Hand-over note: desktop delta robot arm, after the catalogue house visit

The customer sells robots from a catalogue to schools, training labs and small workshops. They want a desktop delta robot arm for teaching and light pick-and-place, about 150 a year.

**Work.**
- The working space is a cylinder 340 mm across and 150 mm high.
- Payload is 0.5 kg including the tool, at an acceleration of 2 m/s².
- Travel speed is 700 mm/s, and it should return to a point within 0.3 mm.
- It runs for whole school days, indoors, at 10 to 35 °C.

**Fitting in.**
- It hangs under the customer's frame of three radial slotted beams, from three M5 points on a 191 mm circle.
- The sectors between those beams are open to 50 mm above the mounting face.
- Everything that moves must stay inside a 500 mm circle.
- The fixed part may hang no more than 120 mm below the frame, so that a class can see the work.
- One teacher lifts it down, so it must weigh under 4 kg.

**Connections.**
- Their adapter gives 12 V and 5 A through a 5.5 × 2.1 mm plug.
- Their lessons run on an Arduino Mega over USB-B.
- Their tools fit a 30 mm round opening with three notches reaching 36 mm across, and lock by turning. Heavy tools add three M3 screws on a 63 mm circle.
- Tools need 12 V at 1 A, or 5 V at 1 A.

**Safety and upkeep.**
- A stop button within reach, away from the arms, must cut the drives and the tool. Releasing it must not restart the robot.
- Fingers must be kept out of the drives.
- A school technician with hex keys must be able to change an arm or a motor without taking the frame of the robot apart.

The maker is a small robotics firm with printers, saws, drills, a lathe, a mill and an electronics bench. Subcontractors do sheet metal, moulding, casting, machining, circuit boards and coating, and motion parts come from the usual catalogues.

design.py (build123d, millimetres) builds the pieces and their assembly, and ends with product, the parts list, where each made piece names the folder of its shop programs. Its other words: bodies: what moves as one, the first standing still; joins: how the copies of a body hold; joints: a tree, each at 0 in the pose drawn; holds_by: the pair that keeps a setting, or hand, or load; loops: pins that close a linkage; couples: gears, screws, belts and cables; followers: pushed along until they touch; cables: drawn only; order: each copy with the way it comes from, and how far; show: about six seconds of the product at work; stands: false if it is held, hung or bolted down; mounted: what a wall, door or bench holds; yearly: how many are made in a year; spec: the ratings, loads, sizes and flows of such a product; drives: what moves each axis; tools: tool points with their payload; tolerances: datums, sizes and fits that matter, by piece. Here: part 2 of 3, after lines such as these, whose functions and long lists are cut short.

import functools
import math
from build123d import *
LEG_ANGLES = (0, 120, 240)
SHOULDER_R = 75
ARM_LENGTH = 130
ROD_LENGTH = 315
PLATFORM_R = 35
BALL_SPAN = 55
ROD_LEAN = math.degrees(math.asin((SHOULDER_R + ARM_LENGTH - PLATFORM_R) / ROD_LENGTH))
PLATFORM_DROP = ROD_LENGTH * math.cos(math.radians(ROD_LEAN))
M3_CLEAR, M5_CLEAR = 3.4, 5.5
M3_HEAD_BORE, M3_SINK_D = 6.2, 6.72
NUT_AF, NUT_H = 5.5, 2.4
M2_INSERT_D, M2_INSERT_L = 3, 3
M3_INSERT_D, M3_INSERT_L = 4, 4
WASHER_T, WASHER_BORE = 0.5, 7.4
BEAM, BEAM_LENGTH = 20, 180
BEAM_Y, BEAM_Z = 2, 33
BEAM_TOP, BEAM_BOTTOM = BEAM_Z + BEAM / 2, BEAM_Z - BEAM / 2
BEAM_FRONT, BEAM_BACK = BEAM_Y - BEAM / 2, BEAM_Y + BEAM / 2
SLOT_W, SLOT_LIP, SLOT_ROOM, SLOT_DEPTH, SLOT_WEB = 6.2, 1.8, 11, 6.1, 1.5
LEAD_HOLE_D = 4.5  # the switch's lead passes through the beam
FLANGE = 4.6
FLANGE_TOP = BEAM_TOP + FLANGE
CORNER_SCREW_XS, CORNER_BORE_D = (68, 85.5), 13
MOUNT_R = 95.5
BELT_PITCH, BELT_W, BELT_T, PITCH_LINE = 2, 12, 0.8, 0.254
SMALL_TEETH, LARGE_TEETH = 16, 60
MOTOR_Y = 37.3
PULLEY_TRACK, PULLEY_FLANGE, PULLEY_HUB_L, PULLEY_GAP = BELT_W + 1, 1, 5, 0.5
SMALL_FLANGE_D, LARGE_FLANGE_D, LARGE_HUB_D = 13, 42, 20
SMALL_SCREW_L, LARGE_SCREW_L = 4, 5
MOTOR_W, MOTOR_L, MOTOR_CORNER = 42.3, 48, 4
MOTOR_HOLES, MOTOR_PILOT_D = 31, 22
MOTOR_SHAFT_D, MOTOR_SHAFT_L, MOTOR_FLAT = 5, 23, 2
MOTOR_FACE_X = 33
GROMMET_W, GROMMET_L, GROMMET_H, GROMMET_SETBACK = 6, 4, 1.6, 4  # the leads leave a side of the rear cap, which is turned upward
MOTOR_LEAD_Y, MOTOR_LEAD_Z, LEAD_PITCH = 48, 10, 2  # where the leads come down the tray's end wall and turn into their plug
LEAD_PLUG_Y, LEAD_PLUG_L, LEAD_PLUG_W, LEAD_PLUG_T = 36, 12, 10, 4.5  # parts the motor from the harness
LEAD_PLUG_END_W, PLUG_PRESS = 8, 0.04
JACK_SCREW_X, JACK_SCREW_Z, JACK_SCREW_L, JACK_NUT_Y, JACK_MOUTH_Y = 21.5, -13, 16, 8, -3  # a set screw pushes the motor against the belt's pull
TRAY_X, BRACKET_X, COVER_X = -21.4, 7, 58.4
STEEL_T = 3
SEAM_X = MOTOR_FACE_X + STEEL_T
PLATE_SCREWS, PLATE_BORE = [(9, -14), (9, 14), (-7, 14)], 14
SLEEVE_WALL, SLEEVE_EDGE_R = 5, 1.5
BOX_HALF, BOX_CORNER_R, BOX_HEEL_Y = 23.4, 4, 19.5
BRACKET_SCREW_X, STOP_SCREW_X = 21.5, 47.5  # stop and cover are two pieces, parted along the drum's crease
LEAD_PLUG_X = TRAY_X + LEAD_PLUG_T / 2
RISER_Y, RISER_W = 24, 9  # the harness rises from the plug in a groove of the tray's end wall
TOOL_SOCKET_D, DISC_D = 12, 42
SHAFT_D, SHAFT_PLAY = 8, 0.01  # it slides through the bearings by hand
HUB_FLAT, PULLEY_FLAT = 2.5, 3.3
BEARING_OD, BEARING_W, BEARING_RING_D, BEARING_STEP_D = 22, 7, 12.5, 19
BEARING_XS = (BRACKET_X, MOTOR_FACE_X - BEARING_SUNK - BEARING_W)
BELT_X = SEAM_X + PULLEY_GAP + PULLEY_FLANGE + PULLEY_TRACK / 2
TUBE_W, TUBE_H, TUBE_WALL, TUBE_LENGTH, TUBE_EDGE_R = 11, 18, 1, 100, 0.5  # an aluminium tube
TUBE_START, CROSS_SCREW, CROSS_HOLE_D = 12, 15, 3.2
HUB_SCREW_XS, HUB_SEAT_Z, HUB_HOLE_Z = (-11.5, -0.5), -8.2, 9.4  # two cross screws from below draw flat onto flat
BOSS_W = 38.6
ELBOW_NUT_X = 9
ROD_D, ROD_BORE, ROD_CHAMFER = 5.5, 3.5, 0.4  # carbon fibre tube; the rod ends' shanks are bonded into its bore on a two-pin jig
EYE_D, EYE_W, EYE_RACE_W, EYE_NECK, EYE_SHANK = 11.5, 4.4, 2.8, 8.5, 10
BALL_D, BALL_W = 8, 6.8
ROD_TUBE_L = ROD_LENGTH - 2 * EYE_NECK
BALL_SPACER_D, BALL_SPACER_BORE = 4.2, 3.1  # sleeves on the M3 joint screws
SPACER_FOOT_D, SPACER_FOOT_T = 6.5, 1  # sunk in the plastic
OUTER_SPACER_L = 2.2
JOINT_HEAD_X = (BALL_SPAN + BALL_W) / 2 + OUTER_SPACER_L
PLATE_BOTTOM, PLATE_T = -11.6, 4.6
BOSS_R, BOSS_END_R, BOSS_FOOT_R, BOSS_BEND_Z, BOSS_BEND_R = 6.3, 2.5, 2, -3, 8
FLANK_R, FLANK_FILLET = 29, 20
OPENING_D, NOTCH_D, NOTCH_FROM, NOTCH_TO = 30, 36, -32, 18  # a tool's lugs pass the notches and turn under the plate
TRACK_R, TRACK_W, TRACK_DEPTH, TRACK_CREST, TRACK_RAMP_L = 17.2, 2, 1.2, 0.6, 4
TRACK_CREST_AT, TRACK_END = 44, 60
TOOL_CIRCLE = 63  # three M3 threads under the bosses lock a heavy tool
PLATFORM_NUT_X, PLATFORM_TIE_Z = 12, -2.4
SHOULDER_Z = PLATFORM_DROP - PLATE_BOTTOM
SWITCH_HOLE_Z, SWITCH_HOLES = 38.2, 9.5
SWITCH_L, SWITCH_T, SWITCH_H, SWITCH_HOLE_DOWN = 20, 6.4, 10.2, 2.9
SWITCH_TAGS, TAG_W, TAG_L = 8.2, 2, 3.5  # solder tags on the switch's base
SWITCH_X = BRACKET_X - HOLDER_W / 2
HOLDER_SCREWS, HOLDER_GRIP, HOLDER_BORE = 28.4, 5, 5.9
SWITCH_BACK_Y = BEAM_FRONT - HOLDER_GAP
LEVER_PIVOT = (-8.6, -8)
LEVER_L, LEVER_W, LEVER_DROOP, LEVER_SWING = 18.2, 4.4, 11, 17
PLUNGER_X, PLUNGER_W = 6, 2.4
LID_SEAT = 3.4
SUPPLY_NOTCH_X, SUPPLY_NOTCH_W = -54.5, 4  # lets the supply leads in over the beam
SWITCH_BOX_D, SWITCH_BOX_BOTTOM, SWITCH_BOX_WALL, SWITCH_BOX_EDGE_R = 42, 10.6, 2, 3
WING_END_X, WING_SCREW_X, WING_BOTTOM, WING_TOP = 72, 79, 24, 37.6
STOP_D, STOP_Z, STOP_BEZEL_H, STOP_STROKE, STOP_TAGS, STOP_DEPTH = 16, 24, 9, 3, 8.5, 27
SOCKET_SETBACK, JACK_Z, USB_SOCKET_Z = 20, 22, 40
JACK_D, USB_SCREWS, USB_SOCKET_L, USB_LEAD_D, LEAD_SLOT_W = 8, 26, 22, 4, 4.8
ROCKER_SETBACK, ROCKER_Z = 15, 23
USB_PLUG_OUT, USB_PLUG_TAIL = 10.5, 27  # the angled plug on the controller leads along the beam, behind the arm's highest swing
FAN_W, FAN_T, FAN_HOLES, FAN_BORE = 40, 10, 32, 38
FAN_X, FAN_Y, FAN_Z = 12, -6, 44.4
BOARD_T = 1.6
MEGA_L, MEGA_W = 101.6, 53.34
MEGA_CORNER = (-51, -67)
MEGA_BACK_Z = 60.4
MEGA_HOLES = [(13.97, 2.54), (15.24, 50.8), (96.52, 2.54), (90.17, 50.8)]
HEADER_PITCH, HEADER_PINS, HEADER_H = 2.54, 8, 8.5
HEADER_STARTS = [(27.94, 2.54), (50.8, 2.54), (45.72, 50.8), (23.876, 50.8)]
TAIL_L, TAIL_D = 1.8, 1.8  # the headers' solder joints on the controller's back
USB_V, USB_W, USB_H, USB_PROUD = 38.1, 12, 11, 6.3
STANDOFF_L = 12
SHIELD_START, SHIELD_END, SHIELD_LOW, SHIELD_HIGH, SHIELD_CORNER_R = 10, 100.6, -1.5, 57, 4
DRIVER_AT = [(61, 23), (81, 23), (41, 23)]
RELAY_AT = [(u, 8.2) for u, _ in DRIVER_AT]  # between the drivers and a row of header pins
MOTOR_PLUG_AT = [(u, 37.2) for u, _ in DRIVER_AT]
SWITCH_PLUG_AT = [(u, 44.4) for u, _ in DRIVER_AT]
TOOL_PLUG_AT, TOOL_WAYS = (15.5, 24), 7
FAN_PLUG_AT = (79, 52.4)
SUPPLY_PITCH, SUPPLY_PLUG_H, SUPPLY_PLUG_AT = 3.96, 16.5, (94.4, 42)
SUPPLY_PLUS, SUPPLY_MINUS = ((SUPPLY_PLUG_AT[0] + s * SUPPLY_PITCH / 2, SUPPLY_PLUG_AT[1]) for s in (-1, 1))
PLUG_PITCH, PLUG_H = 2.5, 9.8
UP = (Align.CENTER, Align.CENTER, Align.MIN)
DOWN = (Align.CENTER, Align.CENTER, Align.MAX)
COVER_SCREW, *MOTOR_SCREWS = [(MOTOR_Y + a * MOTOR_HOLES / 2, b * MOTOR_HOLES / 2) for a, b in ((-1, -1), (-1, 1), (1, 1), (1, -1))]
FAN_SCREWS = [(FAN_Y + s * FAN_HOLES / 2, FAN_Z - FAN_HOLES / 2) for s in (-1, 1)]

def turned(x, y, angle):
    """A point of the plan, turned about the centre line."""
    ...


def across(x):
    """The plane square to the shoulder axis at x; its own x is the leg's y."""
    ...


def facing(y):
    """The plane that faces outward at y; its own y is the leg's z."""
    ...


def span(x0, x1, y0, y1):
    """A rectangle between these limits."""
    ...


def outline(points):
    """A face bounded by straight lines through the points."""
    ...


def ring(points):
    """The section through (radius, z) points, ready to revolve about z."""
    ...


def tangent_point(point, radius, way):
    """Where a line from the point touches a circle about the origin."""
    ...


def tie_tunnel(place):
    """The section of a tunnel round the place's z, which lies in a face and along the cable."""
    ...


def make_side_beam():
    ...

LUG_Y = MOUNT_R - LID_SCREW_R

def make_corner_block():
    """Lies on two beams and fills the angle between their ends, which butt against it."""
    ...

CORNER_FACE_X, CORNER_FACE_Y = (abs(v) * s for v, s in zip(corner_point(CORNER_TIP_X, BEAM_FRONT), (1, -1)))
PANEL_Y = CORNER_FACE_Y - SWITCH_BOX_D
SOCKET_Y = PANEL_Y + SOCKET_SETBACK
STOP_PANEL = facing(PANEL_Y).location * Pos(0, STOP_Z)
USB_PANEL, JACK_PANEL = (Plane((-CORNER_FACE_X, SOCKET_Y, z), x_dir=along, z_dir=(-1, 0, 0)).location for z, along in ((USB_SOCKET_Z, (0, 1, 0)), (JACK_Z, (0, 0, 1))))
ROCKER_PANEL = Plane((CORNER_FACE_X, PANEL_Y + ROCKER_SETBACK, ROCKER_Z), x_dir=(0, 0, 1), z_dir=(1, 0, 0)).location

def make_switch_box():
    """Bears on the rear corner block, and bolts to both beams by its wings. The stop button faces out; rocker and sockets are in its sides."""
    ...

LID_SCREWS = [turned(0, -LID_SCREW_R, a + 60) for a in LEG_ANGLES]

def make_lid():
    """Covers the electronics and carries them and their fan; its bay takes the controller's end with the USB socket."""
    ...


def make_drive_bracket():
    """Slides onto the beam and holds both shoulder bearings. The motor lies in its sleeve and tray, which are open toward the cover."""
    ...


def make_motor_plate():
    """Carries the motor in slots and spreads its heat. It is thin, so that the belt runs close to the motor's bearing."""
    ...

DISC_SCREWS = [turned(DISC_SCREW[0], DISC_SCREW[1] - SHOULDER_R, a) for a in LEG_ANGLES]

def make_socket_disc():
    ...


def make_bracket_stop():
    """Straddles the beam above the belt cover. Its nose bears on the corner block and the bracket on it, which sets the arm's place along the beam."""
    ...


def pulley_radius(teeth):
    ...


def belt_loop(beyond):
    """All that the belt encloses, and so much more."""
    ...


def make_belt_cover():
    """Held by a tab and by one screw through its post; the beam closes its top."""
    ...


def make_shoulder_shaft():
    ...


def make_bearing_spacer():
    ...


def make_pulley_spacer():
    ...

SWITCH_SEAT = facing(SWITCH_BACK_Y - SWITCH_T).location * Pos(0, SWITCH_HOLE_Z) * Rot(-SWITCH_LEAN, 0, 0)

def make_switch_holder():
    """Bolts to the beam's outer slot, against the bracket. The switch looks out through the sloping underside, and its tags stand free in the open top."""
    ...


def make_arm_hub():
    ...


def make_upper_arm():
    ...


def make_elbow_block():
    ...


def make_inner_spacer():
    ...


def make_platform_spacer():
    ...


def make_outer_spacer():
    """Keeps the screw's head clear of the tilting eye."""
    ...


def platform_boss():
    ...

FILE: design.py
@functools.cache
def bayonet_track():
    """What one track takes out of the plate's underside, z = 0."""
    with BuildPart(mode=Mode.PRIVATE) as track:
        revolve(Rot(0, 0, NOTCH_TO - 90) * Plane.XZ.location * span(TRACK_R - TRACK_W / 2, TRACK_R + TRACK_W / 2, 0, TRACK_DEPTH), Axis.Z, TRACK_END - NOTCH_TO)
        with BuildSketch(Rot(0, 0, TRACK_CREST_AT) * facing(-TRACK_R).location):
            add(outline([(-TRACK_RAMP_L - 1, TRACK_DEPTH), (-1, TRACK_DEPTH - TRACK_CREST), (0, TRACK_DEPTH - TRACK_CREST), (TRACK_CREST, TRACK_DEPTH)]))
        extrude(amount=2 * TRACK_W, both=True, mode=Mode.SUBTRACT)
    return track.part


TOOL_HOLES = [turned(0, -TOOL_CIRCLE / 2, a) for a in LEG_ANGLES]


def make_platform():
    boss, track = platform_boss(), bayonet_track()
    with BuildPart() as platform:
        with BuildSketch(Plane.XY.offset(PLATE_BOTTOM)) as plan:
            add(outline([p for a in LEG_ANGLES for p in (turned(-BOSS_W / 2, -PLATFORM_R, a), turned(BOSS_W / 2, -PLATFORM_R, a), turned(0, -FLANK_R, a + 60))]))
            fillet(plan.vertices().filter_by(lambda v: math.hypot(v.X, v.Y) < PLATFORM_R), FLANK_FILLET)
        extrude(amount=PLATE_T)
        with BuildSketch(Plane.XY.offset(PLATE_BOTTOM)):
            for a in LEG_ANGLES:
                add(outline([(0, 0), turned(0, -NOTCH_D, a + NOTCH_FROM), turned(0, -NOTCH_D, a + NOTCH_TO)]))
            Circle(NOTCH_D / 2, mode=Mode.INTERSECT)
            Circle(OPENING_D / 2)
        extrude(amount=PLATE_T, mode=Mode.SUBTRACT)
        with Locations(*[Rot(0, 0, a) * Pos(0, -PLATFORM_R) for a in LEG_ANGLES]):
            add(boss)
        with Locations(*[Pos(0, 0, PLATE_BOTTOM) * Rot(0, 0, a) for a in LEG_ANGLES]):
            add(track, mode=Mode.SUBTRACT)
        with Locations(*[(x, y, PLATE_BOTTOM) for x, y in TOOL_HOLES]):
            Cylinder(M3_INSERT_D / 2, M3_INSERT_L + 1, align=UP, mode=Mode.SUBTRACT)
        behind = Pos(0, BOSS_R - PLATFORM_R, PLATFORM_TIE_Z)
        revolve(tie_tunnel(behind), Axis(behind), mode=Mode.SUBTRACT)
    return platform.part


def make_shield():
    """The bare board, in the controller's coordinates; its parts face the motors."""
    with BuildPart() as shield:
        with BuildSketch() as board:
            add(span(SHIELD_START, SHIELD_END, SHIELD_LOW, SHIELD_HIGH))
            fillet(board.vertices(), SHIELD_CORNER_R)
            with Locations(*MEGA_HOLES):
                Circle(1.6, mode=Mode.SUBTRACT)
            with Locations(SUPPLY_PLUS, SUPPLY_MINUS):
                Circle(0.85, mode=Mode.SUBTRACT)
        extrude(amount=BOARD_T)
    return shield.part


# ============================================================ Bought parts

def shank(d, length):
    return [(0, -length), (0.38 * d, -length), (d / 2, 0.12 * d - length), (d / 2, 0)]


def hexagon(across_flats, z):
    return Pos(0, 0, z) * outline([turned(across_flats / math.sqrt(3), 0, 60 * k) for k in range(6)])


def make_cap_screw(d, length):
    head, key = {3: (5.5, 2.5), 5: (8.5, 4)}[d]
    with BuildPart() as screw:
        revolve(ring([*shank(d, length), (head / 2, 0), (head / 2, 0.9 * d), (head / 2 - 0.08 * d, d), (0, d)]), Axis.Z)
        extrude(hexagon(key, d), -0.55 * d, mode=Mode.SUBTRACT)
    return screw.part


def make_pan_screw(d, length, head, height):
    with BuildPart() as screw:
        revolve(ring([*shank(d, length), (head / 2, 0), (head / 2, height), (0, height)]), Axis.Z)
        fillet(screw.edges().group_by(Axis.Z)[-1], 0.55 * height)
        with Locations((0, 0, height), Pos(0, 0, height) * Rot(0, 0, 90)):
            Box(0.5 * head, 0.12 * head, 0.55 * height, align=DOWN, mode=Mode.SUBTRACT)
    return screw.part


def make_button_screw(length):
    """ISO 7380, M3."""
    with BuildPart() as screw:
        revolve(ring([*shank(3, length), (2.85, 0), (2.85, 0.25), (2.6, 0.66), (1.9, 1.3), (1.15, 1.65), (0, 1.65)]), Axis.Z)
        extrude(hexagon(1.9, 1.65), -1.1, mode=Mode.SUBTRACT)
    return screw.part


def make_countersunk_screw(length):
    """ISO 10642, M3."""
    with BuildPart() as screw:
        revolve(ring([*shank(3, length)[:-1], (1.5, 1.5 - M3_SINK_D / 2), (M3_SINK_D / 2, 0), (0, 0)]), Axis.Z)
        extrude(hexagon(2, 0), -1.1, mode=Mode.SUBTRACT)
    return screw.part


def make_set_screw(d, length):
    with BuildPart() as screw:
        revolve(ring([*shank(d, length), (0, 0)]), Axis.Z)
        extrude(hexagon(d / 2, 0), -0.39 * length, mode=Mode.SUBTRACT)
    return screw.part


def make_nut(d, across_flats, height, collar=0):
    flat, tip = across_flats / 2, across_flats / math.sqrt(3)
    with BuildPart() as nut:
        extrude(hexagon(across_flats, 0), height)
        revolve(ring([(0, 0), (flat, 0), (tip + 0.1, 0.8 * (tip - flat) + 0.08), (tip + 0.1, height - 0.8 * (tip - flat) - 0.08), (flat, height), (0, height)]), Axis.Z, mode=Mode.INTERSECT)
        if collar:
            with Locations((0, 0, height)):
                Cone(0.47 * across_flats, 0.4 * across_flats, collar, align=UP)
        Hole(d / 2)
    return nut.part


def make_washer():
    with BuildPart() as washer:
        Cylinder(3.5, WASHER_T, align=UP)
        Hole(1.6)
    return washer.part


def make_insert(d, outside, length):
    with BuildPart() as insert:
        Cylinder(outside / 2, length, align=DOWN)
        Hole(d / 2)
    return insert.part


SLOT_NUT_TOP, SLOT_NUT_BOTTOM = {5: -0.6, 3: -1.2}, -5.1


def make_slot_nut(d):
    """For a slot of 6; z = 0 is the beam's face."""
    half = [(2.9, SLOT_NUT_TOP[d]), (2.9, -SLOT_LIP), (5, -SLOT_LIP), (5, -3.3), (3.2, SLOT_NUT_BOTTOM)]
    with BuildPart() as nut:
        extrude(Plane.YZ * outline(half + [(-y, z) for y, z in half[::-1]]), 4, both=True)
        Hole(d / 2)
    return nut.part


def make_lead_bush():
    """Lines the hole in the beam; its rim and its barb lie on the floors of the two slots."""
    with BuildPart() as bush:
        Cylinder(LEAD_HOLE_D / 2 + 0.4, 1, align=UP)
        Cylinder(LEAD_HOLE_D / 2, BEAM - SLOT_DEPTH, align=DOWN)
        with Locations((0, 0, 2 * SLOT_DEPTH - BEAM)):
            Cone(LEAD_HOLE_D / 2, LEAD_HOLE_D / 2 + 0.4, 2, align=DOWN)
        Hole(1.6)
    return bush.part


def make_bearing_ring(inside, outside):
    with BuildPart() as race:
        Cylinder(outside / 2, BEARING_W, align=UP)
        Hole(inside / 2)
    return race.part


MOTOR_THREAD_L, MOTOR_SHAFT_IN = 5, 10


def make_motor():
    """Face at z = 0, shaft toward +z; the leads leave the rear cap toward +y."""
    front, rear = 9, 10
    with BuildPart() as motor:
        for z, length, corner in ((0, front, MOTOR_CORNER), (-front, MOTOR_L - front - rear, MOTOR_CORNER + 2), (rear - MOTOR_L, rear, MOTOR_CORNER)):
            with BuildSketch(Plane.XY.offset(z)) as body:
                Rectangle(MOTOR_W, MOTOR_W)
                chamfer(body.vertices(), corner)
            extrude(amount=-length)
        Cylinder(MOTOR_PILOT_D / 2, 2, align=UP)
        with Locations((0, (MOTOR_W + GROMMET_H) / 2, GROMMET_SETBACK - MOTOR_L)):
            Box(GROMMET_W, GROMMET_H, GROMMET_L)
        with Locations((0, 0, -MOTOR_SHAFT_IN)):
            Cylinder(MOTOR_SHAFT_D / 2 + 0.03, MOTOR_SHAFT_L, align=UP, mode=Mode.SUBTRACT)
        with Locations((0, 0, -MOTOR_L + rear)):
            Cylinder(13.1, MOTOR_L - front - rear, align=UP, mode=Mode.SUBTRACT)
        with Locations((0, 0, 4 - MOTOR_L)):
            Cylinder(MOTOR_SHAFT_D / 2 + 0.03, rear, align=UP, mode=Mode.SUBTRACT)
        with GridLocations(MOTOR_HOLES, MOTOR_HOLES, 2, 2):
            Cylinder(1.5, MOTOR_THREAD_L, align=DOWN, mode=Mode.SUBTRACT)
    return motor.part


def make_rotor():
    with BuildPart() as rotor:
        with Locations((0, 0, MOTOR_SHAFT_L)):
            Cylinder(MOTOR_SHAFT_D / 2, MOTOR_SHAFT_L + MOTOR_L - 5, align=DOWN)
        with Locations((0, 0, -9.1)):
            Cylinder(13, MOTOR_L - 19.2, align=DOWN)
        extrude(Pos(0, 0, 4) * span(-3, 3, -3, -MOTOR_FLAT), MOTOR_SHAFT_L, mode=Mode.SUBTRACT)
    return rotor.part


# The axes of a pulley's set screws; the first meets the shaft's flat
PULLEY_SCREWS = [Pos(0, 0, PULLEY_TRACK / 2 + PULLEY_FLANGE + PULLEY_HUB_L / 2) * turn for turn in (Rot(90, 0, 0), Rot(0, 90, 0))]


def make_pulley(teeth, bore, flange_d, hub_d):
    """Centred on its track, the hub toward +z, with two threads for set screws."""
    edge = PULLEY_TRACK / 2
    with BuildPart() as pulley:
        with BuildSketch():
            Circle(pulley_radius(teeth))
            with PolarLocations(pulley_radius(teeth) - 0.15, teeth):
                Circle(0.6, mode=Mode.SUBTRACT)
        extrude(amount=edge, both=True)
        with Locations((0, 0, edge), (0, 0, -edge - PULLEY_FLANGE)):
            Cylinder(flange_d / 2, PULLEY_FLANGE, align=UP)
        with Locations((0, 0, edge + PULLEY_FLANGE)):
            Cylinder(hub_d / 2, PULLEY_HUB_L, align=UP)
        Hole(bore / 2)
        with Locations(*PULLEY_SCREWS):
            Cylinder(1.5, hub_d, align=UP, mode=Mode.SUBTRACT)
    return pulley.part


def make_belt():
    """The belt's back; its teeth lie in the pulleys' grooves"""
    with BuildPart() as belt:
        extrude(belt_loop(BELT_T), BELT_W / 2, both=True)
        extrude(belt_loop(0.01), BELT_W / 2, both=True, mode=Mode.SUBTRACT)
    return belt.part


def make_rod():
    with BuildPart() as rod:
        Cylinder(ROD_D / 2, ROD_TUBE_L, align=UP)
        chamfer(rod.edges().filter_by(GeomType.CIRCLE), ROD_CHAMFER)
        Hole(ROD_BORE / 2)
    return rod.part


def make_rod_end():
    """The eye: bolt along x, M3 shank toward +z. Its narrow race lets the slim spacers tilt far."""
    neck = (EYE_W / 2, EYE_NECK - 0.8)
    touch = tangent_point(neck, EYE_D / 2, -1)
    with BuildPart() as eye:
        with BuildSketch(Plane.YZ):
            Circle(EYE_D / 2)
            add(outline([touch, neck, (-neck[0], neck[1]), (-touch[0], touch[1])]))
        extrude(amount=EYE_W / 2, both=True)
        chamfer(eye.edges().filter_by(lambda e: abs(e.center().X) > EYE_W / 2 - 0.01 and e.center().Z < neck[1] - 0.01), 0.4)
        with Locations((0, 0, EYE_NECK)):
            Cylinder(EYE_W / 2 - 0.1, 2, align=DOWN)
            Cylinder(1.5, EYE_SHANK, align=UP)
        Sphere(BALL_D / 2 + 0.02, rotation=(0, 90, 0), mode=Mode.SUBTRACT)
        with Locations(across(EYE_W / 2), -across(-EYE_W / 2)):
            Cone(3.4, 4.6, (EYE_W - EYE_RACE_W) / 2, align=DOWN, mode=Mode.SUBTRACT)
    return eye.part


def make_ball():
    with BuildPart() as ball:
        Sphere(BALL_D / 2)
        Box(BALL_D + 1, BALL_D + 1, BALL_W, mode=Mode.INTERSECT)
        Hole(BALL_SPACER_BORE / 2)
    return ball.part


def make_home_switch():
    """Origin between its holes, on its back; the solder tags leave the base, opposite the lever."""
    bottom = SWITCH_HOLE_DOWN - SWITCH_H
    with BuildPart() as switch:
        extrude(span(-SWITCH_L / 2, SWITCH_L / 2, bottom, SWITCH_HOLE_DOWN), SWITCH_T)
        with GridLocations(SWITCH_HOLES, 0, 2, 1):
            Hole(1.2)
        with Locations((0, SWITCH_HOLE_DOWN + TAG_L / 2, SWITCH_T / 2)), GridLocations(SWITCH_TAGS, 0, 3, 1):
            Box(0.5, TAG_L, TAG_W)
        with Locations((*LEVER_PIVOT, SWITCH_T / 2)):
            Cylinder(1.4, SWITCH_T)
            Cylinder(0.83, LEVER_W + 0.1, mode=Mode.SUBTRACT)
        with Locations((LEVER_PIVOT[0] + 1, bottom, SWITCH_T / 2)):
            Box(3, 2.5, LEVER_W + 0.1, align=(Align.CENTER, Align.MAX, Align.CENTER), mode=Mode.SUBTRACT)
        with Locations((LEVER_PIVOT[0] + PLUNGER_X, bottom, SWITCH_T / 2)):
            Box(PLUNGER_W + 2, 5, PLUNGER_W + 0.4, mode=Mode.SUBTRACT)
    return switch.part


def make_switch_lever():
    """Drawn in one with the plunger that it presses"""
    with BuildPart() as lever:
        with BuildSketch():
            Circle(0.8)
            add(span(0, 0.8, -2.2, 0))
            add(Pos(0, -2.2) * Rot(0, 0, -LEVER_DROOP) * span(0, LEVER_L, -0.1, 0.3))
        extrude(amount=LEVER_W / 2, both=True)
        extrude(Pos(0, -2.2) * Rot(0, 0, -LEVER_DROOP) * span(PLUNGER_X - PLUNGER_W / 2, PLUNGER_X + PLUNGER_W / 2, 0, 4.4), PLUNGER_W / 2, both=True)
    return lever.part


def header_pins(u, v, count=HEADER_PINS):
    return [(u + k * HEADER_PITCH, v) for k in range(count)]


def make_controller():
    """Arduino Mega 2560 R3, its parts on z = 0 and the headers' solder joints on its back."""
    edge = MEGA_L - HEADER_PITCH
    rows = [*((u, v, HEADER_PINS) for u, v in HEADER_STARTS[:3]), (18.796, 50.8, 10), (73.66, 2.54, 8), (68.58, 50.8, 8), *((93.98, 7.62 + k * HEADER_PITCH, 2) for k in range(18))]
    with BuildPart() as mega:
        extrude(outline([(0, 0), (edge, 0), (edge, 1.27), (MEGA_L, 3.81), (MEGA_L, 38.1), (edge, 40.64), (edge, 52.07), (97.79, MEGA_W), (0, MEGA_W)]), -BOARD_T)
        with Locations(*MEGA_HOLES):
            Hole(1.6)
        with BuildSketch():
            add([span(u - HEADER_PITCH / 2, u + (count - 0.5) * HEADER_PITCH, v - HEADER_PITCH / 2, v + HEADER_PITCH / 2) for u, v, count in rows[:6]])
            add(span(92.7, 97.8, 6.35, 52))
            with Locations(*[pin for start in HEADER_STARTS for pin in header_pins(*start)]):
                Rectangle(0.64, 0.64, mode=Mode.SUBTRACT)
        extrude(amount=HEADER_H)
        with Locations(*[(u, v, -BOARD_T) for row in rows for u, v in header_pins(*row)]):
            Cone(0.3, TAIL_D / 2, TAIL_L, align=DOWN)
        extrude(span(-USB_PROUD, 9.7, USB_V - USB_W / 2, USB_V + USB_W / 2), USB_H)
        extrude(across(-USB_PROUD) * span(USB_V - 4.2, USB_V + 4.2, 1.6, 9.4), 9, mode=Mode.SUBTRACT)
        extrude(span(-1.8, 11, 3.1, 12.1), USB_H)
        extrude(span(46, 60, 20, 34), 1.2)
    return mega.part


def make_pin_strip():
    """Stands on the shield's back, z = 0."""
    with BuildPart() as strip:
        extrude(span(-HEADER_PITCH / 2, (HEADER_PINS - 0.5) * HEADER_PITCH, -HEADER_PITCH / 2, HEADER_PITCH / 2), -2.5)
        with Locations(*header_pins(0, 0)):
            Box(0.64, 0.64, 9.5, align=DOWN)
    return strip.part


def make_standoff():
    with BuildPart() as standoff:
        Cylinder(2.25, STANDOFF_L, align=UP)
        Cylinder(1.5, 5.5, align=DOWN)
        with Locations((0, 0, STANDOFF_L)):
            Hole(1.5, 7)
    return standoff.part


def make_driver():
    """Plug-in stepper driver on its two sockets; the heat sink's fins lie along the fan's draught."""
    with BuildPart() as driver:
        with GridLocations(0, 12.7, 1, 2):
            Box(20.3, HEADER_PITCH, 11, align=UP)
        with Locations((0, 0, 11)):
            Box(20.3, 15.24, BOARD_T, align=UP)
        with Locations((0, 0, 11 + BOARD_T)):
            Box(9, 9, 2.4, align=UP)
            with GridLocations(0, 2.7, 1, 4):
                Box(9, 0.9, 6, align=UP)
    return driver.part


def make_relay():
    """Signal relay; it has one changeover contact for each of a motor's two windings."""
    with BuildPart() as relay:
        Box(15, 7.5, 10, align=UP)
    return relay.part


def make_plug(ways):
    """JST XH header with its keyed plug."""
    length = (ways - 1) * PLUG_PITCH
    with BuildPart() as plug:
        Box(length + 4.9, 5.75, 7, align=UP)
        Box(length + 3.2, 4.1, PLUG_H, align=UP)
        with Locations((0, 0, PLUG_H)):
            Box(length + 4.8, 5.7, 1, align=DOWN)
    return plug.part


def make_lead_plug():
    """A keyed wire-to-wire pair, mated; the leads run along x."""
    with BuildPart() as plug:
        Box(LEAD_PLUG_W, LEAD_PLUG_W, LEAD_PLUG_T)
        Box(LEAD_PLUG_L, LEAD_PLUG_END_W, LEAD_PLUG_T - 1)
    return plug.part


def make_terminal():
    """JST VH header with its keyed and latched plug, about its two pins."""
    length = SUPPLY_PITCH + 3.9
    with BuildPart() as terminal:
        extrude(span(-length / 2, length / 2, -4.8, 2), 3.2)
        extrude(span(-length / 2, length / 2, -4.4, 2), SUPPLY_PLUG_H)
        extrude(span(-2.7, 2.7, 2, 3.7), 9.4)
        extrude(Pos(0, 0, 8) * span(-2, 2, 2, 5.6), SUPPLY_PLUG_H - 8)
    return terminal.part


def make_fan():
    """Its outlet lies on z = 0. Frame and impeller are drawn in one"""
    with BuildPart() as fan:
        with BuildSketch():
            RectangleRounded(FAN_W, FAN_W, 3)
            Circle(FAN_BORE / 2, mode=Mode.SUBTRACT)
            with GridLocations(FAN_HOLES, FAN_HOLES, 2, 2):
                Circle(M3_CLEAR / 2, mode=Mode.SUBTRACT)
        extrude(amount=FAN_T)
        Cylinder(10, FAN_T - 0.5, align=UP)
        with PolarLocations(0, 2, 45, 180):
            Box(FAN_W, 2, 1.2, align=UP)
        with PolarLocations(13, 7), Locations((0, 0, 5.5)):
            Box(9, 9, 0.7, rotation=(40, 0, 0))
    return fan.part


def make_rocker():
    with BuildPart() as rocker:
        Box(21, 15, 2, align=UP)
        Box(19, 12.7, 11, align=DOWN)
        extrude(Plane.XZ * outline([(-8.3, 2), (8.3, 2), (8.3, 5.1), (0, 3.3), (-8.3, 3)]), 5, both=True)
        with GridLocations(7, 0, 2, 1):
            Box(0.8, 4.8, 17.1, align=DOWN)
        # Catches behind the panel
        for s in (1, -1):
            extrude(Plane.XZ * outline([(s * 9.5, -SWITCH_BOX_WALL), (s * 10.1, -SWITCH_BOX_WALL), (s * 9.5, -7)]), 2, both=True)
    return rocker.part


def make_jack():
    with BuildPart() as jack:
        revolve(ring([(0, -9), (3.25, -9), (3.25, -8), (4, -8), (4, 0), (5, 0), (5, 2), (2.9, 2), (2.9, -7), (1, -7), (1, 0.5), (0, 0.5)]), Axis.Z)
        with Locations((0, 0, -9)):
            with GridLocations(4.5, 0, 2, 1):
                Box(0.5, 2.5, 4, align=DOWN)
    return jack.part


def make_stop_switch():
    """Bezel, threaded neck with its key, and contact block; the panel's face is z = 0."""
    r, back = STOP_D / 2, 5 - STOP_DEPTH
    with BuildPart() as switch:
        revolve(ring([(0, back), (r - 0.5, back), (r - 0.5, -9), (r, -9), (r, 0), (11, 0), (11, 2), (9, 4), (9, STOP_BEZEL_H), (5.05, STOP_BEZEL_H), (5.05, 1), (0, 1)]), Axis.Z)
        with Locations((0, r, 0)):
            Box(1.6, 1.8, 1.5, align=DOWN)
        with Locations((0, 0, back)), GridLocations(0, STOP_TAGS, 1, 2):
            Box(2.8, 0.5, STOP_DEPTH + back, align=DOWN)
    return switch.part


def make_stop_button():
    under = STOP_BEZEL_H + STOP_STROKE
    with BuildPart() as button:
        revolve(ring([(0, 1 + STOP_STROKE), (5, 1 + STOP_STROKE), (5, under), (14, under), (14, under + 8), (0, under + 8)]), Axis.Z)
        fillet(button.edges().group_by(Axis.Z)[-1], 5)
    return button.part


def make_usb_socket():
    """Type B, moulded onto its lead; its face lies on the back of the panel, z = 0."""
    with BuildPart() as socket:
        with BuildSketch():
            SlotOverall(USB_SCREWS + 8, USB_H)
            with GridLocations(USB_SCREWS, 0, 2, 1):
                Circle(1.5, mode=Mode.SUBTRACT)
        extrude(amount=-4)
        Box(16, USB_H, USB_SOCKET_L, align=DOWN)
        Box(8.4, 7.8, 9, align=DOWN, mode=Mode.SUBTRACT)
    return socket.part


def make_usb_plug():
    """Type B, angled; its shell enters the socket's mouth at z = 0, and its lead leaves toward -x."""
    with BuildPart() as plug:
        with Locations((0, 0, USB_PLUG_OUT)):
            Box(16, USB_H, 2 * USB_PLUG_OUT - 5)
        fillet(plug.edges().filter_by(Axis.Y), 2)
        with Locations(across(-USB_PLUG_TAIL) * Pos(0, USB_PLUG_OUT)):
            Cone(3, 4.5, USB_PLUG_TAIL - 8, align=UP)
        with Locations((0, 0, -9)):
            Box(8.4 + PLUG_PRESS, 7.8 + PLUG_PRESS, 12, align=UP)
    return plug.part


def make_tool_socket():
    with BuildPart() as socket:
        r = TOOL_SOCKET_D / 2
        revolve(ring([(0, -9), (4, -9), (4, -6), (r, -6), (r, 0), (7.5, 0), (7.5, 1.5), (r, 1.5), (r, 6), (4.7, 6), (4.7, -2), (0, -2)]), Axis.Z)
        with Locations((0, 0, -2), *(Pos(*turned(2.6, 0, 60 * k), -2) for k in range(TOOL_WAYS - 1))):
            Cylinder(0.5, 6, align=UP)
    return socket.part


# ============================================================ Places

BASE = Pos(0, 0, SHOULDER_Z)
SIDES = [BASE * Rot(0, 0, a) for a in LEG_ANGLES]
LEGS = [side * Pos(0, -SHOULDER_R, 0) for side in SIDES]
CORNERS = [side * Rot(0, 0, 60) * Pos(0, -MOUNT_R, 0) for side in SIDES]
PLATFORM = Pos(0, 0, SHOULDER_Z - PLATFORM_DROP)
ELBOWS = [leg * Pos(0, -ARM_LENGTH, 0) for leg in LEGS]
WRISTS = [PLATFORM * Rot(0, 0, a) * Pos(0, -PLATFORM_R, 0) for a in LEG_ANGLES]
HANDS = (-1, 1)
RODS = [wrist * Pos(s * BALL_SPAN / 2, 0, 0) * Rot(ROD_LEAN, 0, 0) for wrist in WRISTS for s in HANDS]
BOLTS = [boss * Rot(0, s * 90, 0) for boss in ELBOWS + WRISTS for s in HANDS]


def on_axis(x, y=0, z=0, way=1):
    """A place whose z runs along the shoulder axis."""
    return across(x).location * Pos(y, z) * Rot(0, 0 if way > 0 else 180, 0)


def on_front(x, y, z):
    """A place whose z points outward."""
    return facing(y).location * Pos(x, z)


MOTOR = on_axis(MOTOR_FACE_X, MOTOR_Y)
LARGE_PULLEY, SMALL_PULLEY = on_axis(BELT_X), on_axis(BELT_X, MOTOR_Y)
BEARINGS = [on_axis(x) for x in BEARING_XS]
SWITCH = Pos(SWITCH_X, 0, 0) * SWITCH_SEAT * Pos(0, 0, -SWITCH_T)
LEVER = SWITCH * Pos(*LEVER_PIVOT, SWITCH_T / 2)

TOP_XS = sorted([*(-x for x in CORNER_SCREW_XS), BRACKET_SCREW_X, STOP_SCREW_X, *CORNER_SCREW_XS])
FRAME_BOLTS = [*((Pos(x, BEAM_Y, BEAM_TOP), FLANGE) for x in TOP_XS), (on_front(BRACKET_SCREW_X, BEAM_FRONT, BEAM_Z), SLEEVE_WALL)]
HOLDER_BOLTS = [on_front(SWITCH_X + s * HOLDER_SCREWS / 2, BEAM_FRONT, BEAM_Z) for s in HANDS]
CROSS_YS = [-TUBE_START - CROSS_SCREW, CROSS_SCREW - TUBE_START - TUBE_LENGTH]
MEGA = SIDES[2] * Plane((*MEGA_CORNER, MEGA_BACK_Z - BOARD_T), x_dir=(0, 1, 0), z_dir=(0, 0, -1)).location
SHIELD = MEGA * Pos(0, 0, STANDOFF_L)
SHIELD_TOP = SHIELD * Pos(0, 0, BOARD_T)
FAN = SIDES[2] * on_axis(FAN_X, FAN_Y, FAN_Z)
REAR = CORNERS[1]
WING_BOLTS = [LEGS[k] * on_front(s * WING_SCREW_X, BEAM_FRONT, BEAM_Z) for k, s in ((1, 1), (2, -1))]
STOP, ROCKER, JACK = REAR * STOP_PANEL, REAR * ROCKER_PANEL, REAR * JACK_PANEL
USB_SOCKET = REAR * USB_PANEL * Pos(0, 0, -SWITCH_BOX_WALL)
USB_PLUG = SIDES[2] * on_front(MEGA_CORNER[0] + USB_V, MEGA_CORNER[1] - USB_PROUD, MEGA_BACK_Z - BOARD_T - USB_H / 2)
DISC = BASE * Pos(0, 0, -BOX_HALF - STEEL_T)
TOOL_SOCKET = DISC * Rot(0, 0, LEG_ANGLES[2]) * Rot(180, 0, 0)

if __name__ == "__main__":
    beam, corner, lid = make_side_beam(), make_corner_block(), make_lid()
    bracket, stop, cover, holder = make_drive_bracket(), make_bracket_stop(), make_belt_cover(), make_switch_holder()
    shaft, bearing_spacer, pulley_spacer = make_shoulder_shaft(), make_bearing_spacer(), make_pulley_spacer()
    motor_plate, lead_plug = make_motor_plate(), make_lead_plug()
    hub, arm, elbow, rod, platform = make_arm_hub(), make_upper_arm(), make_elbow_block(), make_rod(), make_platform()
    inner_spacer, platform_spacer, outer_spacer, shield = make_inner_spacer(), make_platform_spacer(), make_outer_spacer(), make_shield()
    motor, rotor, belt = make_motor(), make_rotor(), make_belt()
    small_pulley = make_pulley(SMALL_TEETH, MOTOR_SHAFT_D + 0.03, SMALL_FLANGE_D, SMALL_FLANGE_D)
    large_pulley = make_pulley(LARGE_TEETH, SHAFT_D, LARGE_FLANGE_D, LARGE_HUB_D)
    inner_ring, outer_ring = make_bearing_ring(SHAFT_D, BEARING_RING_D), make_bearing_ring(BEARING_RING_D + 0.1, BEARING_OD)
    rod_end, ball, switch, lever = make_rod_end(), make_ball(), make_home_switch(), make_switch_lever()
    m5x10, m3x8, m3x10, m3x14, m3x16, m3x25 = (make_cap_screw(*size) for size in ((5, 10), (3, 8), (3, 10), (3, 14), (3, 16), (3, 25)))
    switch_screw = make_pan_screw(2, 10, 4, 1.6)
    button_screw, plate_screw = make_button_screw(6), make_countersunk_screw(8)
    small_screw, large_screw, jack_screw = (make_set_screw(3, length) for length in (SMALL_SCREW_L, LARGE_SCREW_L, JACK_SCREW_L))
    nut, lock_nut, jack_nut = make_nut(3, NUT_AF, NUT_H), make_nut(3, NUT_AF, NUT_H, collar=1.6), make_nut(8, 13, 4)
    slot_nut_m5, slot_nut_m3 = make_slot_nut(5), make_slot_nut(3)
    insert_m3, washer = make_insert(3, M3_INSERT_D, M3_INSERT_L), make_washer()
    insert_m2, bush = make_insert(2, M2_INSERT_D, M2_INSERT_L), make_lead_bush()
    strip, standoff, driver, relay, motor_plug, switch_plug = make_pin_strip(), make_standoff(), make_driver(), make_relay(), make_plug(4), make_plug(2)

    assembly = Compound(children=[
        *[leg * Pos(0, BEAM_Y, BEAM_Z) * beam for leg in LEGS],  # Side beam
        *[at * corner for at in CORNERS],  # Corner block
        *[leg * at * slot_nut_m5 for leg in LEGS for at, _ in FRAME_BOLTS],  # Slot nut M5
        *[leg * at * Pos(0, 0, grip) * m5x10 for leg in LEGS for at, grip in FRAME_BOLTS],  # Frame screw
        *[leg * bracket for leg in LEGS],  # Drive bracket
        *[leg * stop for leg in LEGS],  # Bracket stop
        *[leg * cover for leg in LEGS],  # Belt cover
        *[leg * MOTOR * motor for leg in LEGS],  # Stepper motor
        *[leg * MOTOR * rotor for leg in LEGS],  # Motor rotor
        *[leg * on_axis(MOTOR_FACE_X) * motor_plate for leg in LEGS],  # Motor plate
        *[leg * on_axis(SEAM_X, *at) * button_screw for leg in LEGS for at in MOTOR_SCREWS],  # Motor screw
        *[leg * on_axis(MOTOR_FACE_X, *at) * insert_m3 for leg in LEGS for at in PLATE_SCREWS],  # Plate insert
        *[leg * on_axis(SEAM_X, *at) * plate_screw for leg in LEGS for at in PLATE_SCREWS],  # Plate screw
        *[leg * on_axis(LEAD_PLUG_X, LEAD_PLUG_Y, MOTOR_LEAD_Z) * lead_plug for leg in LEGS],  # Motor lead plug
        *[leg * on_front(JACK_SCREW_X, JACK_NUT_Y + NUT_H, JACK_SCREW_Z) * Rot(0, 0, 90) * nut for leg in LEGS],  # Jack nut
        *[leg * on_front(JACK_SCREW_X, MOTOR_Y - MOTOR_W / 2 - JACK_SCREW_L, JACK_SCREW_Z) * jack_screw for leg in LEGS],  # Jack screw
        *[leg * on_axis(COVER_X, *COVER_SCREW) * m3x25 for leg in LEGS],  # Cover screw
        *[leg * SMALL_PULLEY * small_pulley for leg in LEGS],  # Small pulley
        *[leg * SMALL_PULLEY * at * Pos(0, 0, r + SMALL_SCREW_L) * small_screw for leg in LEGS for at, r in zip(PULLEY_SCREWS, (MOTOR_FLAT, MOTOR_SHAFT_D / 2))],  # Small pulley screw
        *[leg * LARGE_PULLEY * large_pulley for leg in LEGS],  # Large pulley
        *[leg * LARGE_PULLEY * at * Pos(0, 0, r + LARGE_SCREW_L) * large_screw for leg in LEGS for at, r in zip(PULLEY_SCREWS, (PULLEY_FLAT, (SHAFT_D - SHAFT_PLAY) / 2))],  # Large pulley screw
        *[leg * LARGE_PULLEY * belt for leg in LEGS],  # Belt
        *[leg * at * outer_ring for leg in LEGS for at in BEARINGS],  # Bearing outer ring
        *[leg * at * inner_ring for leg in LEGS for at in BEARINGS],  # Bearing inner ring
        *[leg * on_axis(0) * shaft for leg in LEGS],  # Shoulder shaft
        *[leg * on_axis(BEARING_XS[0] + BEARING_W) * bearing_spacer for leg in LEGS],  # Bearing spacer
        *[leg * on_axis(BEARING_XS[1] + BEARING_W) * pulley_spacer for leg in LEGS],  # Pulley spacer
        *[leg * Pos(SWITCH_X, 0, 0) * holder for leg in LEGS],  # Switch holder
        *[leg * at * slot_nut_m3 for leg in LEGS for at in HOLDER_BOLTS],  # Slot nut M3
        *[leg * at * Pos(0, 0, HOLDER_GRIP) * m3x10 for leg in LEGS for at in HOLDER_BOLTS],  # Holder screw
        *[leg * SWITCH * Pos(s * SWITCH_HOLES / 2, 0, SWITCH_T + M2_INSERT_L) * insert_m2 for leg in LEGS for s in HANDS],  # Switch insert
        *[leg * on_front(SWITCH_X, BEAM_FRONT + SLOT_DEPTH, BEAM_Z) * bush for leg in LEGS],  # Lead bush
        *[leg * SWITCH * switch for leg in LEGS],  # Home switch
        *[leg * LEVER * lever for leg in LEGS],  # Switch lever
        *[leg * SWITCH * Pos(s * SWITCH_HOLES / 2, 0) * Rot(180, 0, 0) * switch_screw for leg in LEGS for s in HANDS],  # Switch screw
        *[leg * hub for leg in LEGS],  # Arm hub
        *[leg * Pos(x, 0, HUB_SEAT_Z - WASHER_T) * washer for leg in LEGS for x in HUB_SCREW_XS],  # Hub washer
        *[leg * Pos(x, 0, HUB_SEAT_Z - WASHER_T) * Rot(180, 0, 0) * m3x16 for leg in LEGS for x in HUB_SCREW_XS],  # Hub screw
        *[leg * Pos(0, -TUBE_START - TUBE_LENGTH / 2, 0) * arm for leg in LEGS],  # Upper arm
        *[leg * on_axis(-TUBE_W / 2, y, way=-1) * m3x16 for leg in LEGS for y in CROSS_YS],  # Arm screw
        *[leg * on_axis(TUBE_W / 2, y) * lock_nut for leg in LEGS for y in CROSS_YS],  # Arm nut
        *[at * elbow for at in ELBOWS],  # Elbow block
        PLATFORM * platform,  # Platform-1
        *[PLATFORM * Pos(x, y, PLATE_BOTTOM) * Rot(180, 0, 0) * insert_m3 for x, y in TOOL_HOLES],  # Tool insert
        *[at * Pos(0, 0, x) * nut for at, x in zip(BOLTS, [ELBOW_NUT_X] * 6 + [PLATFORM_NUT_X] * 6)],  # Joint nut
        *[at * Pos(0, 0, BOSS_W / 2 - SPACER_FOOT_T) * inner_spacer for at in BOLTS[:6]],  # Inner spacer
        *[at * Pos(0, 0, BOSS_W / 2 - SPACER_FOOT_T) * platform_spacer for at in BOLTS[6:]],  # Platform spacer
        *[at * Pos(0, 0, BALL_SPAN / 2) * ball for at in BOLTS],  # Ball
        *[at * Pos(0, 0, JOINT_HEAD_X - OUTER_SPACER_L) * outer_spacer for at in BOLTS],  # Outer spacer
        *[at * Pos(0, 0, JOINT_HEAD_X) * m3x25 for at in BOLTS],  # Joint screw
        *[at * Pos(0, 0, EYE_NECK) * rod for at in RODS],  # Rod
        *[at * end * rod_end for end in (Pos(0, 0, ROD_LENGTH) * Rot(180, 0, 0), Pos()) for at in RODS],  # Rod end
        BASE * lid,  # Lid-1
        *[at * Pos(0, LUG_Y, FLANGE_TOP) * insert_m3 for at in CORNERS],  # Lug insert
        *[BASE * Pos(x, y, FLANGE_TOP + LID_SEAT) * m3x8 for x, y in LID_SCREWS],  # Lid screw
        *[MEGA * Pos(u, v, -BOARD_T) * insert_m3 for u, v in MEGA_HOLES],  # Post insert
        MEGA * make_controller(),  # Controller-1
        *[MEGA * Pos(u, v) * standoff for u, v in MEGA_HOLES],  # Standoff
        SHIELD * shield,  # Shield-1
        *[SHIELD_TOP * Pos(u, v) * m3x8 for u, v in MEGA_HOLES],  # Shield screw
        *[SHIELD * Pos(u, v) * strip for u, v in HEADER_STARTS],  # Pin strip
        *[SHIELD_TOP * Pos(u, v) * Rot(0, 0, 90) * driver for u, v in DRIVER_AT],  # Stepper driver
        *[SHIELD_TOP * Pos(u, v) * relay for u, v in RELAY_AT],  # Brake relay
        *[SHIELD_TOP * Pos(u, v) * motor_plug for u, v in MOTOR_PLUG_AT],  # Motor plug
        *[SHIELD_TOP * Pos(u, v) * switch_plug for u, v in SWITCH_PLUG_AT],  # Switch plug
        SHIELD_TOP * Pos(*SUPPLY_PLUG_AT) * make_terminal(),  # Supply terminal-1
        SHIELD_TOP * Pos(*FAN_PLUG_AT) * make_plug(3),  # Fan plug-1
        FAN * make_fan(),  # Fan-1
        *[SIDES[2] * on_axis(FAN_X, *at) * insert_m3 for at in FAN_SCREWS],  # Fan insert
        *[SIDES[2] * on_axis(FAN_X + FAN_T, *at) * m3x14 for at in FAN_SCREWS],  # Fan screw
        REAR * make_switch_box(),  # Switch box-1
        *[at * slot_nut_m5 for at in WING_BOLTS],  # Slot nut M5
        *[at * Pos(0, 0, SLEEVE_WALL) * m5x10 for at in WING_BOLTS],  # Frame screw
        STOP * make_stop_switch(),  # Stop switch-1
        STOP * make_stop_button(),  # Stop button-1
        STOP * Pos(0, 0, -SWITCH_BOX_WALL) * Rot(180, 0, 0) * make_nut(STOP_D, 19, 3),  # Stop switch nut-1
        ROCKER * make_rocker(),  # Power switch-1
        JACK * make_jack(),  # Supply socket-1
        JACK * Pos(0, 0, -SWITCH_BOX_WALL) * Rot(180, 0, 0) * jack_nut,  # Socket nut-1
        USB_SOCKET * make_usb_socket(),  # USB socket-1
        *[USB_SOCKET * Pos(s * USB_SCREWS / 2, 0, SWITCH_BOX_WALL) * button_screw for s in HANDS],  # USB socket screw
        USB_PLUG * make_usb_plug(),  # USB plug-1
        DISC * make_socket_disc(),  # Socket disc-1
        *[DISC * Pos(*at, STEEL_T) * Rot(180, 0, 0) * insert_m3 for at in DISC_SCREWS],  # Disc insert
        *[DISC * Pos(*at) * Rot(180, 0, 0) * m3x8 for at in DISC_SCREWS],  # Disc screw
        TOOL_SOCKET * make_tool_socket(),  # Tool socket-1
        TOOL_SOCKET * Pos(0, 0, -STEEL_T) * Rot(180, 0, 0) * make_nut(TOOL_SOCKET_D, 15, 2.5),  # Tool socket nut-1
        SHIELD_TOP * Pos(*TOOL_PLUG_AT) * Rot(0, 0, 90) * make_plug(TOOL_WAYS),  # Tool plug-1
    ])


# ============================================================ Product

def point(place, x=0, y=0, z=0):
    return [round(v, 3) for v in (place * Pos(x, y, z)).position]


def way(place, x=0, y=0, z=0):
    return [round(v, 5) for v in (place * Pos(x, y, z)).position - place.position]


def of(name, k, count=1):
    """The copies of a piece that belong to the k-th leg, rod or bolt."""
    return [f"{name}-{k * count + i + 1}" for i in range(count)]


def one(name, k):
    return f"{name}-{k + 1}"


def shoulders(x, y, z):
    """The three shoulder angles that bring the platform to a point, measured from the shoulders' centre."""
    angles = {}
    for k, a in enumerate(LEG_ANGLES):
        side, radial = turned(x, y, -a)
        out = SHOULDER_R - PLATFORM_R + radial
        reach = math.hypot(out, z)
        bend = math.acos((ARM_LENGTH ** 2 + reach ** 2 + side ** 2 - ROD_LENGTH ** 2) / (2 * ARM_LENGTH * reach))
        angles[f"shoulder {k + 1}"] = round(math.degrees(math.atan2(-z, -out) - bend), 1)
    return angles


def lead(d, finish, corners):
    """A cable along straight runs between the corners, with bends of a little over three diameters."""
    spots = [Vector(c) for c in corners]
    ways = [(b - a).normalized() for a, b in zip(spots, spots[1:])]
    through = [(spots[0], ways[0])]
    for spot, before, after in zip(spots[1:], ways, ways[1:]):
        back = 3.4 * d * math.tan(math.radians(before.get_angle(after)) / 2)
        through += [(spot - before * back, before), (spot + after * back, after)]
    through.append((spots[-1], ways[-1]))
    return {"d": d, "finish": finish, "through": [["base", [round(v, 2) for v in p], [round(v, 3) for v in w]] for p, w in through]}


def deck(x, y, z):
    """A point under the lid, in the frame of the side that carries the controller."""
    return point(SIDES[2], x, y, z)


def into_plug(u, v, run_z):
    """The last two corners of a lead that rises from its run into a plug on the shield."""
    return [point(MEGA, u, v, MEGA_BACK_Z - BOARD_T - run_z), point(SHIELD_TOP, u, v, PLUG_H)]


# The leads lie in loops above the motors, so that the lid lifts off far enough to unplug them
SUPPLY_RUN_Z, MOTOR_RUN_Z, SWITCH_RUN_Z, TOOL_RUN_Z = 23.2, 26.6, 29.9, 31.6
# The corners of each motor's harness, and the way in which its four leads lie side by side there
MOTOR_RUNS = [[(38, 23, (-0.4, -1, 0)), (22, 23, (0, 0, 0.9)), (5.2, 23, (-1, 1, 0)), (5.2, -6, (-1, 1, 0))],
              [(-20, 50, (0.3, -1, 0)), (-3, 50, (-1, -1, 0)), (-3, 14, (-1, 1, 0))],
              [(2, -51, (-1, 1, 0)), (2, -38, (0, 0, 0.9)), (2, -26, (1, 1, 0))]]
SWITCH_RUNS = [[(34, 27), (4.5, 27), (4.5, -6)], [(-30, 48), (0.5, 48), (0.5, 14)], [(28, -53), (28, -33), (2, -33), (2, -26)]]


def motor_leads(k):
    """From the motor to the plug behind it, and from there to the shield."""
    u, v = MOTOR_PLUG_AT[k]
    leg, leads = LEGS[k], []
    for i, colour in zip((-1.5, -0.5, 0.5, 1.5), ("black", "green", "red", "blue")):
        z, riser = MOTOR_LEAD_Z + LEAD_PITCH * i, RISER_Y + 1.3 * i
        out, down = ((x - 0.7 * i, y - 1.1 * i) for x, y in ((MOTOR_FACE_X - MOTOR_L + GROMMET_SETBACK, MOTOR_Y), (LEAD_PLUG_X, MOTOR_LEAD_Y)))
        tail = [(*out, MOTOR_W / 2 + GROMMET_H), (*out, MOTOR_RUN_Z), (*down, MOTOR_RUN_Z), (*down, z), (LEAD_PLUG_X, LEAD_PLUG_Y + LEAD_PLUG_L / 2, z)]
        rise = [(LEAD_PLUG_X, LEAD_PLUG_Y - LEAD_PLUG_L / 2, z), (LEAD_PLUG_X, riser, z), (LEAD_PLUG_X, riser, MOTOR_RUN_Z)]
        run = [deck(*(Vector(x, y, MOTOR_RUN_Z) + 1.3 * i * Vector(side))) for x, y, side in MOTOR_RUNS[k]]
        leads += [lead(1.1, f"{colour} plastic", [point(leg, *p) for p in tail]),
                  lead(1.1, f"{colour} plastic", [*(point(leg, *p) for p in rise), *run, *into_plug(u + PLUG_PITCH * i, v, MOTOR_RUN_Z)])]
    return leads


def switch_leads(k):
    u, v = SWITCH_PLUG_AT[k]
    _, tag_y, tag_z = point(SWITCH, y=SWITCH_HOLE_DOWN + TAG_L - 1, z=SWITCH_T / 2)
    behind, leads = SWITCH_BACK_Y + 1.1, []
    for s, colour in zip(HANDS, ("red", "black")):
        tag, hole, run_z = SWITCH_X + s * SWITCH_TAGS, SWITCH_X + s * 0.55, SWITCH_RUN_Z + s * 0.5
        start = [(tag, tag_y, tag_z), (tag, behind, tag_z), (tag, behind, BEAM_Z), (hole, behind, BEAM_Z), (hole, BEAM_BACK + 2, BEAM_Z), (hole, BEAM_BACK + 10, run_z)]
        run = [deck(x, y, run_z) for x, y in SWITCH_RUNS[k]]
        leads.append(lead(0.9, f"{colour} plastic", [*(point(LEGS[k], *p) for p in start), *run, *into_plug(u + s * PLUG_PITCH / 2, v, run_z)]))
    return leads


def tool_leads():
    """Up the centre line between the motors, and under the shield to its tool plug."""
    u, v = TOOL_PLUG_AT
    pins = sorted([(0, 0), *(turned(2.6, 0, 60 * k) for k in range(TOOL_WAYS - 1))])
    leads = []
    for i, ((x, y), colour) in enumerate(zip(pins, ("red", "orange", "black", "yellow", "white", "green", "blue"))):
        pin = TOOL_SOCKET * Pos(x, y, -9)
        rise, lane = 1.05 * i - 3.9, -31.5 - 1.1 * i
        run = [deck(rise, 2, 12), deck(rise, 2, TOOL_RUN_Z), deck(rise, lane, TOOL_RUN_Z), deck(MEGA_CORNER[0] + v + PLUG_PITCH * (i - 3), lane, TOOL_RUN_Z)]
        leads.append(lead(1, f"{colour} plastic", [point(pin), point(pin, z=-6), *run, *into_plug(u, v + PLUG_PITCH * (i - 3), TOOL_RUN_Z)]))
    return leads


def fan_leads():
    u, v = FAN_PLUG_AT
    leads = []
    for i, colour in enumerate(("black", "red")):
        x, y = FAN_X + 3 + 1.2 * i, FAN_Y + FAN_W / 2
        run = [deck(x, y, TOOL_RUN_Z), deck(x, y + 9 + 1.2 * i, TOOL_RUN_Z), deck(MEGA_CORNER[0] + v + 3 * (1 - i), y + 9 + 1.2 * i, TOOL_RUN_Z)]
        leads.append(lead(0.9, f"{colour} plastic", [*run, *into_plug(u + PLUG_PITCH * (i - 1), v, TOOL_RUN_Z)]))
    return leads


def supply_leads():
    """The socket's centre pin to the stop switch, on to the rocker, and to the plug's plus; the socket's sleeve to its minus.
    The last two run side by side out of the switch box, along the beam and in under the lid."""
    jack_x, rocker_x, jack_y, rocker_y = 12 - CORNER_FACE_X, CORNER_FACE_X - 14.5, SOCKET_Y + 1.25, PANEL_Y + ROCKER_SETBACK + 2.4
    stop_y, turn_y, out_y = PANEL_Y + STOP_DEPTH, PANEL_Y + STOP_DEPTH + 6, CORNER_FACE_Y - 4.5
    (jack_low, jack_high), (stop_low, stop_high), (rocker_low, rocker_high) = ((z - h, z + h) for z, h in ((JACK_Z, 2.25), (STOP_Z, STOP_TAGS / 2), (ROCKER_Z, 3.5)))
    boxed = lambda *corners: [point(REAR, *p) for p in corners]

    def to_shield(x, y, z, s, approach, pole):
        out_z, over_z, back_y, run_z = USB_SOCKET_Z + s, BEAM_TOP + 2.2 + s, BEAM_BACK + 6.5 + s, SUPPLY_RUN_Z + 1.2
        along = [(-72, BEAM_FRONT - 4, out_z), (SUPPLY_NOTCH_X, BEAM_FRONT - 4, over_z), (SUPPLY_NOTCH_X, back_y, over_z), (SUPPLY_NOTCH_X, back_y, run_z)]
        return [*boxed((x, y, z), (x, out_y, z), (x, out_y, out_z), (CORNER_FACE_X + 2, out_y, out_z)), *(point(LEGS[2], *p) for p in along),
                deck(-24 - s, -40 + s, run_z), deck(-24 - s, -19 + s / 2, run_z), deck(-8 - s, -8 + s / 2, run_z), deck(*approach, SUPPLY_RUN_Z),
                point(MEGA, *pole, MEGA_BACK_Z - BOARD_T - SUPPLY_RUN_Z), point(SHIELD_TOP, *pole, SUPPLY_PLUG_H)]

    return [
        lead(1.6, "red plastic", boxed((jack_x, jack_y, jack_low), (jack_x, turn_y, jack_low), (0, turn_y, stop_low), (0, stop_y, stop_low))),
        lead(1.6, "red plastic", boxed((0, stop_y, stop_high), (0, turn_y, stop_high), (rocker_x, turn_y, rocker_high), (rocker_x, rocker_y, rocker_high))),
        lead(1.6, "red plastic", to_shield(rocker_x, rocker_y, rocker_low, -0.9, (-7, 12), SUPPLY_PLUS)),
        lead(1.6, "black plastic", to_shield(jack_x, jack_y, jack_high, 0.9, (-16, 20), SUPPLY_MINUS))]


def usb_lead():
    """From the socket in the switch box, round the corner block to the plug on the controller."""
    tail = USB_PLUG * Pos(-USB_PLUG_TAIL, 0, USB_PLUG_OUT)
    return lead(USB_LEAD_D, "black rubber", [point(USB_SOCKET, z=-USB_SOCKET_L), point(REAR, CORNER_FACE_X + 10, SOCKET_Y, USB_SOCKET_Z), point(tail, x=-15), point(tail)])


def put(copies, place=None, x=0, y=0, z=0, travel=20):
    """A step of the order: these copies come in from that way of the place."""
    copies = [copies] if isinstance(copies, str) else copies
    return {"put": copies, "from": way(place, x, y, z), "travel": travel} if place else {"put": copies}


def side_steps(k):
    """One side of the base. Corner block, stop, bracket and switch holder each go against the one before."""
    leg = LEGS[k]
    outer, inner = of("Bearing outer ring", k, 2), of("Bearing inner ring", k, 2)
    slot_nuts, frame_screws = of("Slot nut M5", k, 7), of("Frame screw", k, 7)
    wing_nut = [put(one("Slot nut M5", 20 + k), leg, x=(1, -1)[k - 1])] if k else []
    drive = [put(one("Drive bracket", k)), put(of("Plate insert", k, 3), leg, x=1), put(one("Disc insert", k), leg, z=-1), put(one("Jack nut", k), leg, z=-1, travel=15),
             put([outer[0], inner[0]], leg, x=-1, travel=40), put(one("Bearing spacer", k), leg, x=1, travel=25), put([outer[1], inner[1]], leg, x=1)]
    switch = [put(one("Switch holder", k)), put(of("Switch insert", k, 2), leg * SWITCH, z=-1),
              put([one("Home switch", k), one("Switch lever", k)], leg * SWITCH, y=1, travel=25), put(of("Switch screw", k, 2), leg * SWITCH, z=-1)]
    corner = [put(one("Corner block", k)), put(one("Lug insert", k), BASE, z=1, travel=30)]
    return [put(one("Side beam", k)), put(one("Lead bush", k), leg, y=-1, travel=25), put(slot_nuts, leg, x=1, travel=BEAM_LENGTH + 10), put(of("Slot nut M3", k, 2), leg, x=-1, travel=100), *wing_nut,
            {"group": f"corner {k + 1}", "steps": corner}, put(f"@corner {k + 1}", BASE, z=1, travel=50), put(frame_screws[4:6], leg, z=1, travel=35),
            put(one("Bracket stop", k), leg, z=1, travel=30), put(frame_screws[3], leg, z=1),
            {"group": f"drive {k + 1}", "steps": drive}, put(f"@drive {k + 1}", leg, x=-1, travel=150), put(frame_screws[2], leg, z=1), put(frame_screws[6], leg, y=-1),
            {"group": f"switch {k + 1}", "steps": switch}, put(f"@switch {k + 1}", leg, y=-1), put(of("Holder screw", k, 2), leg, y=-1)]
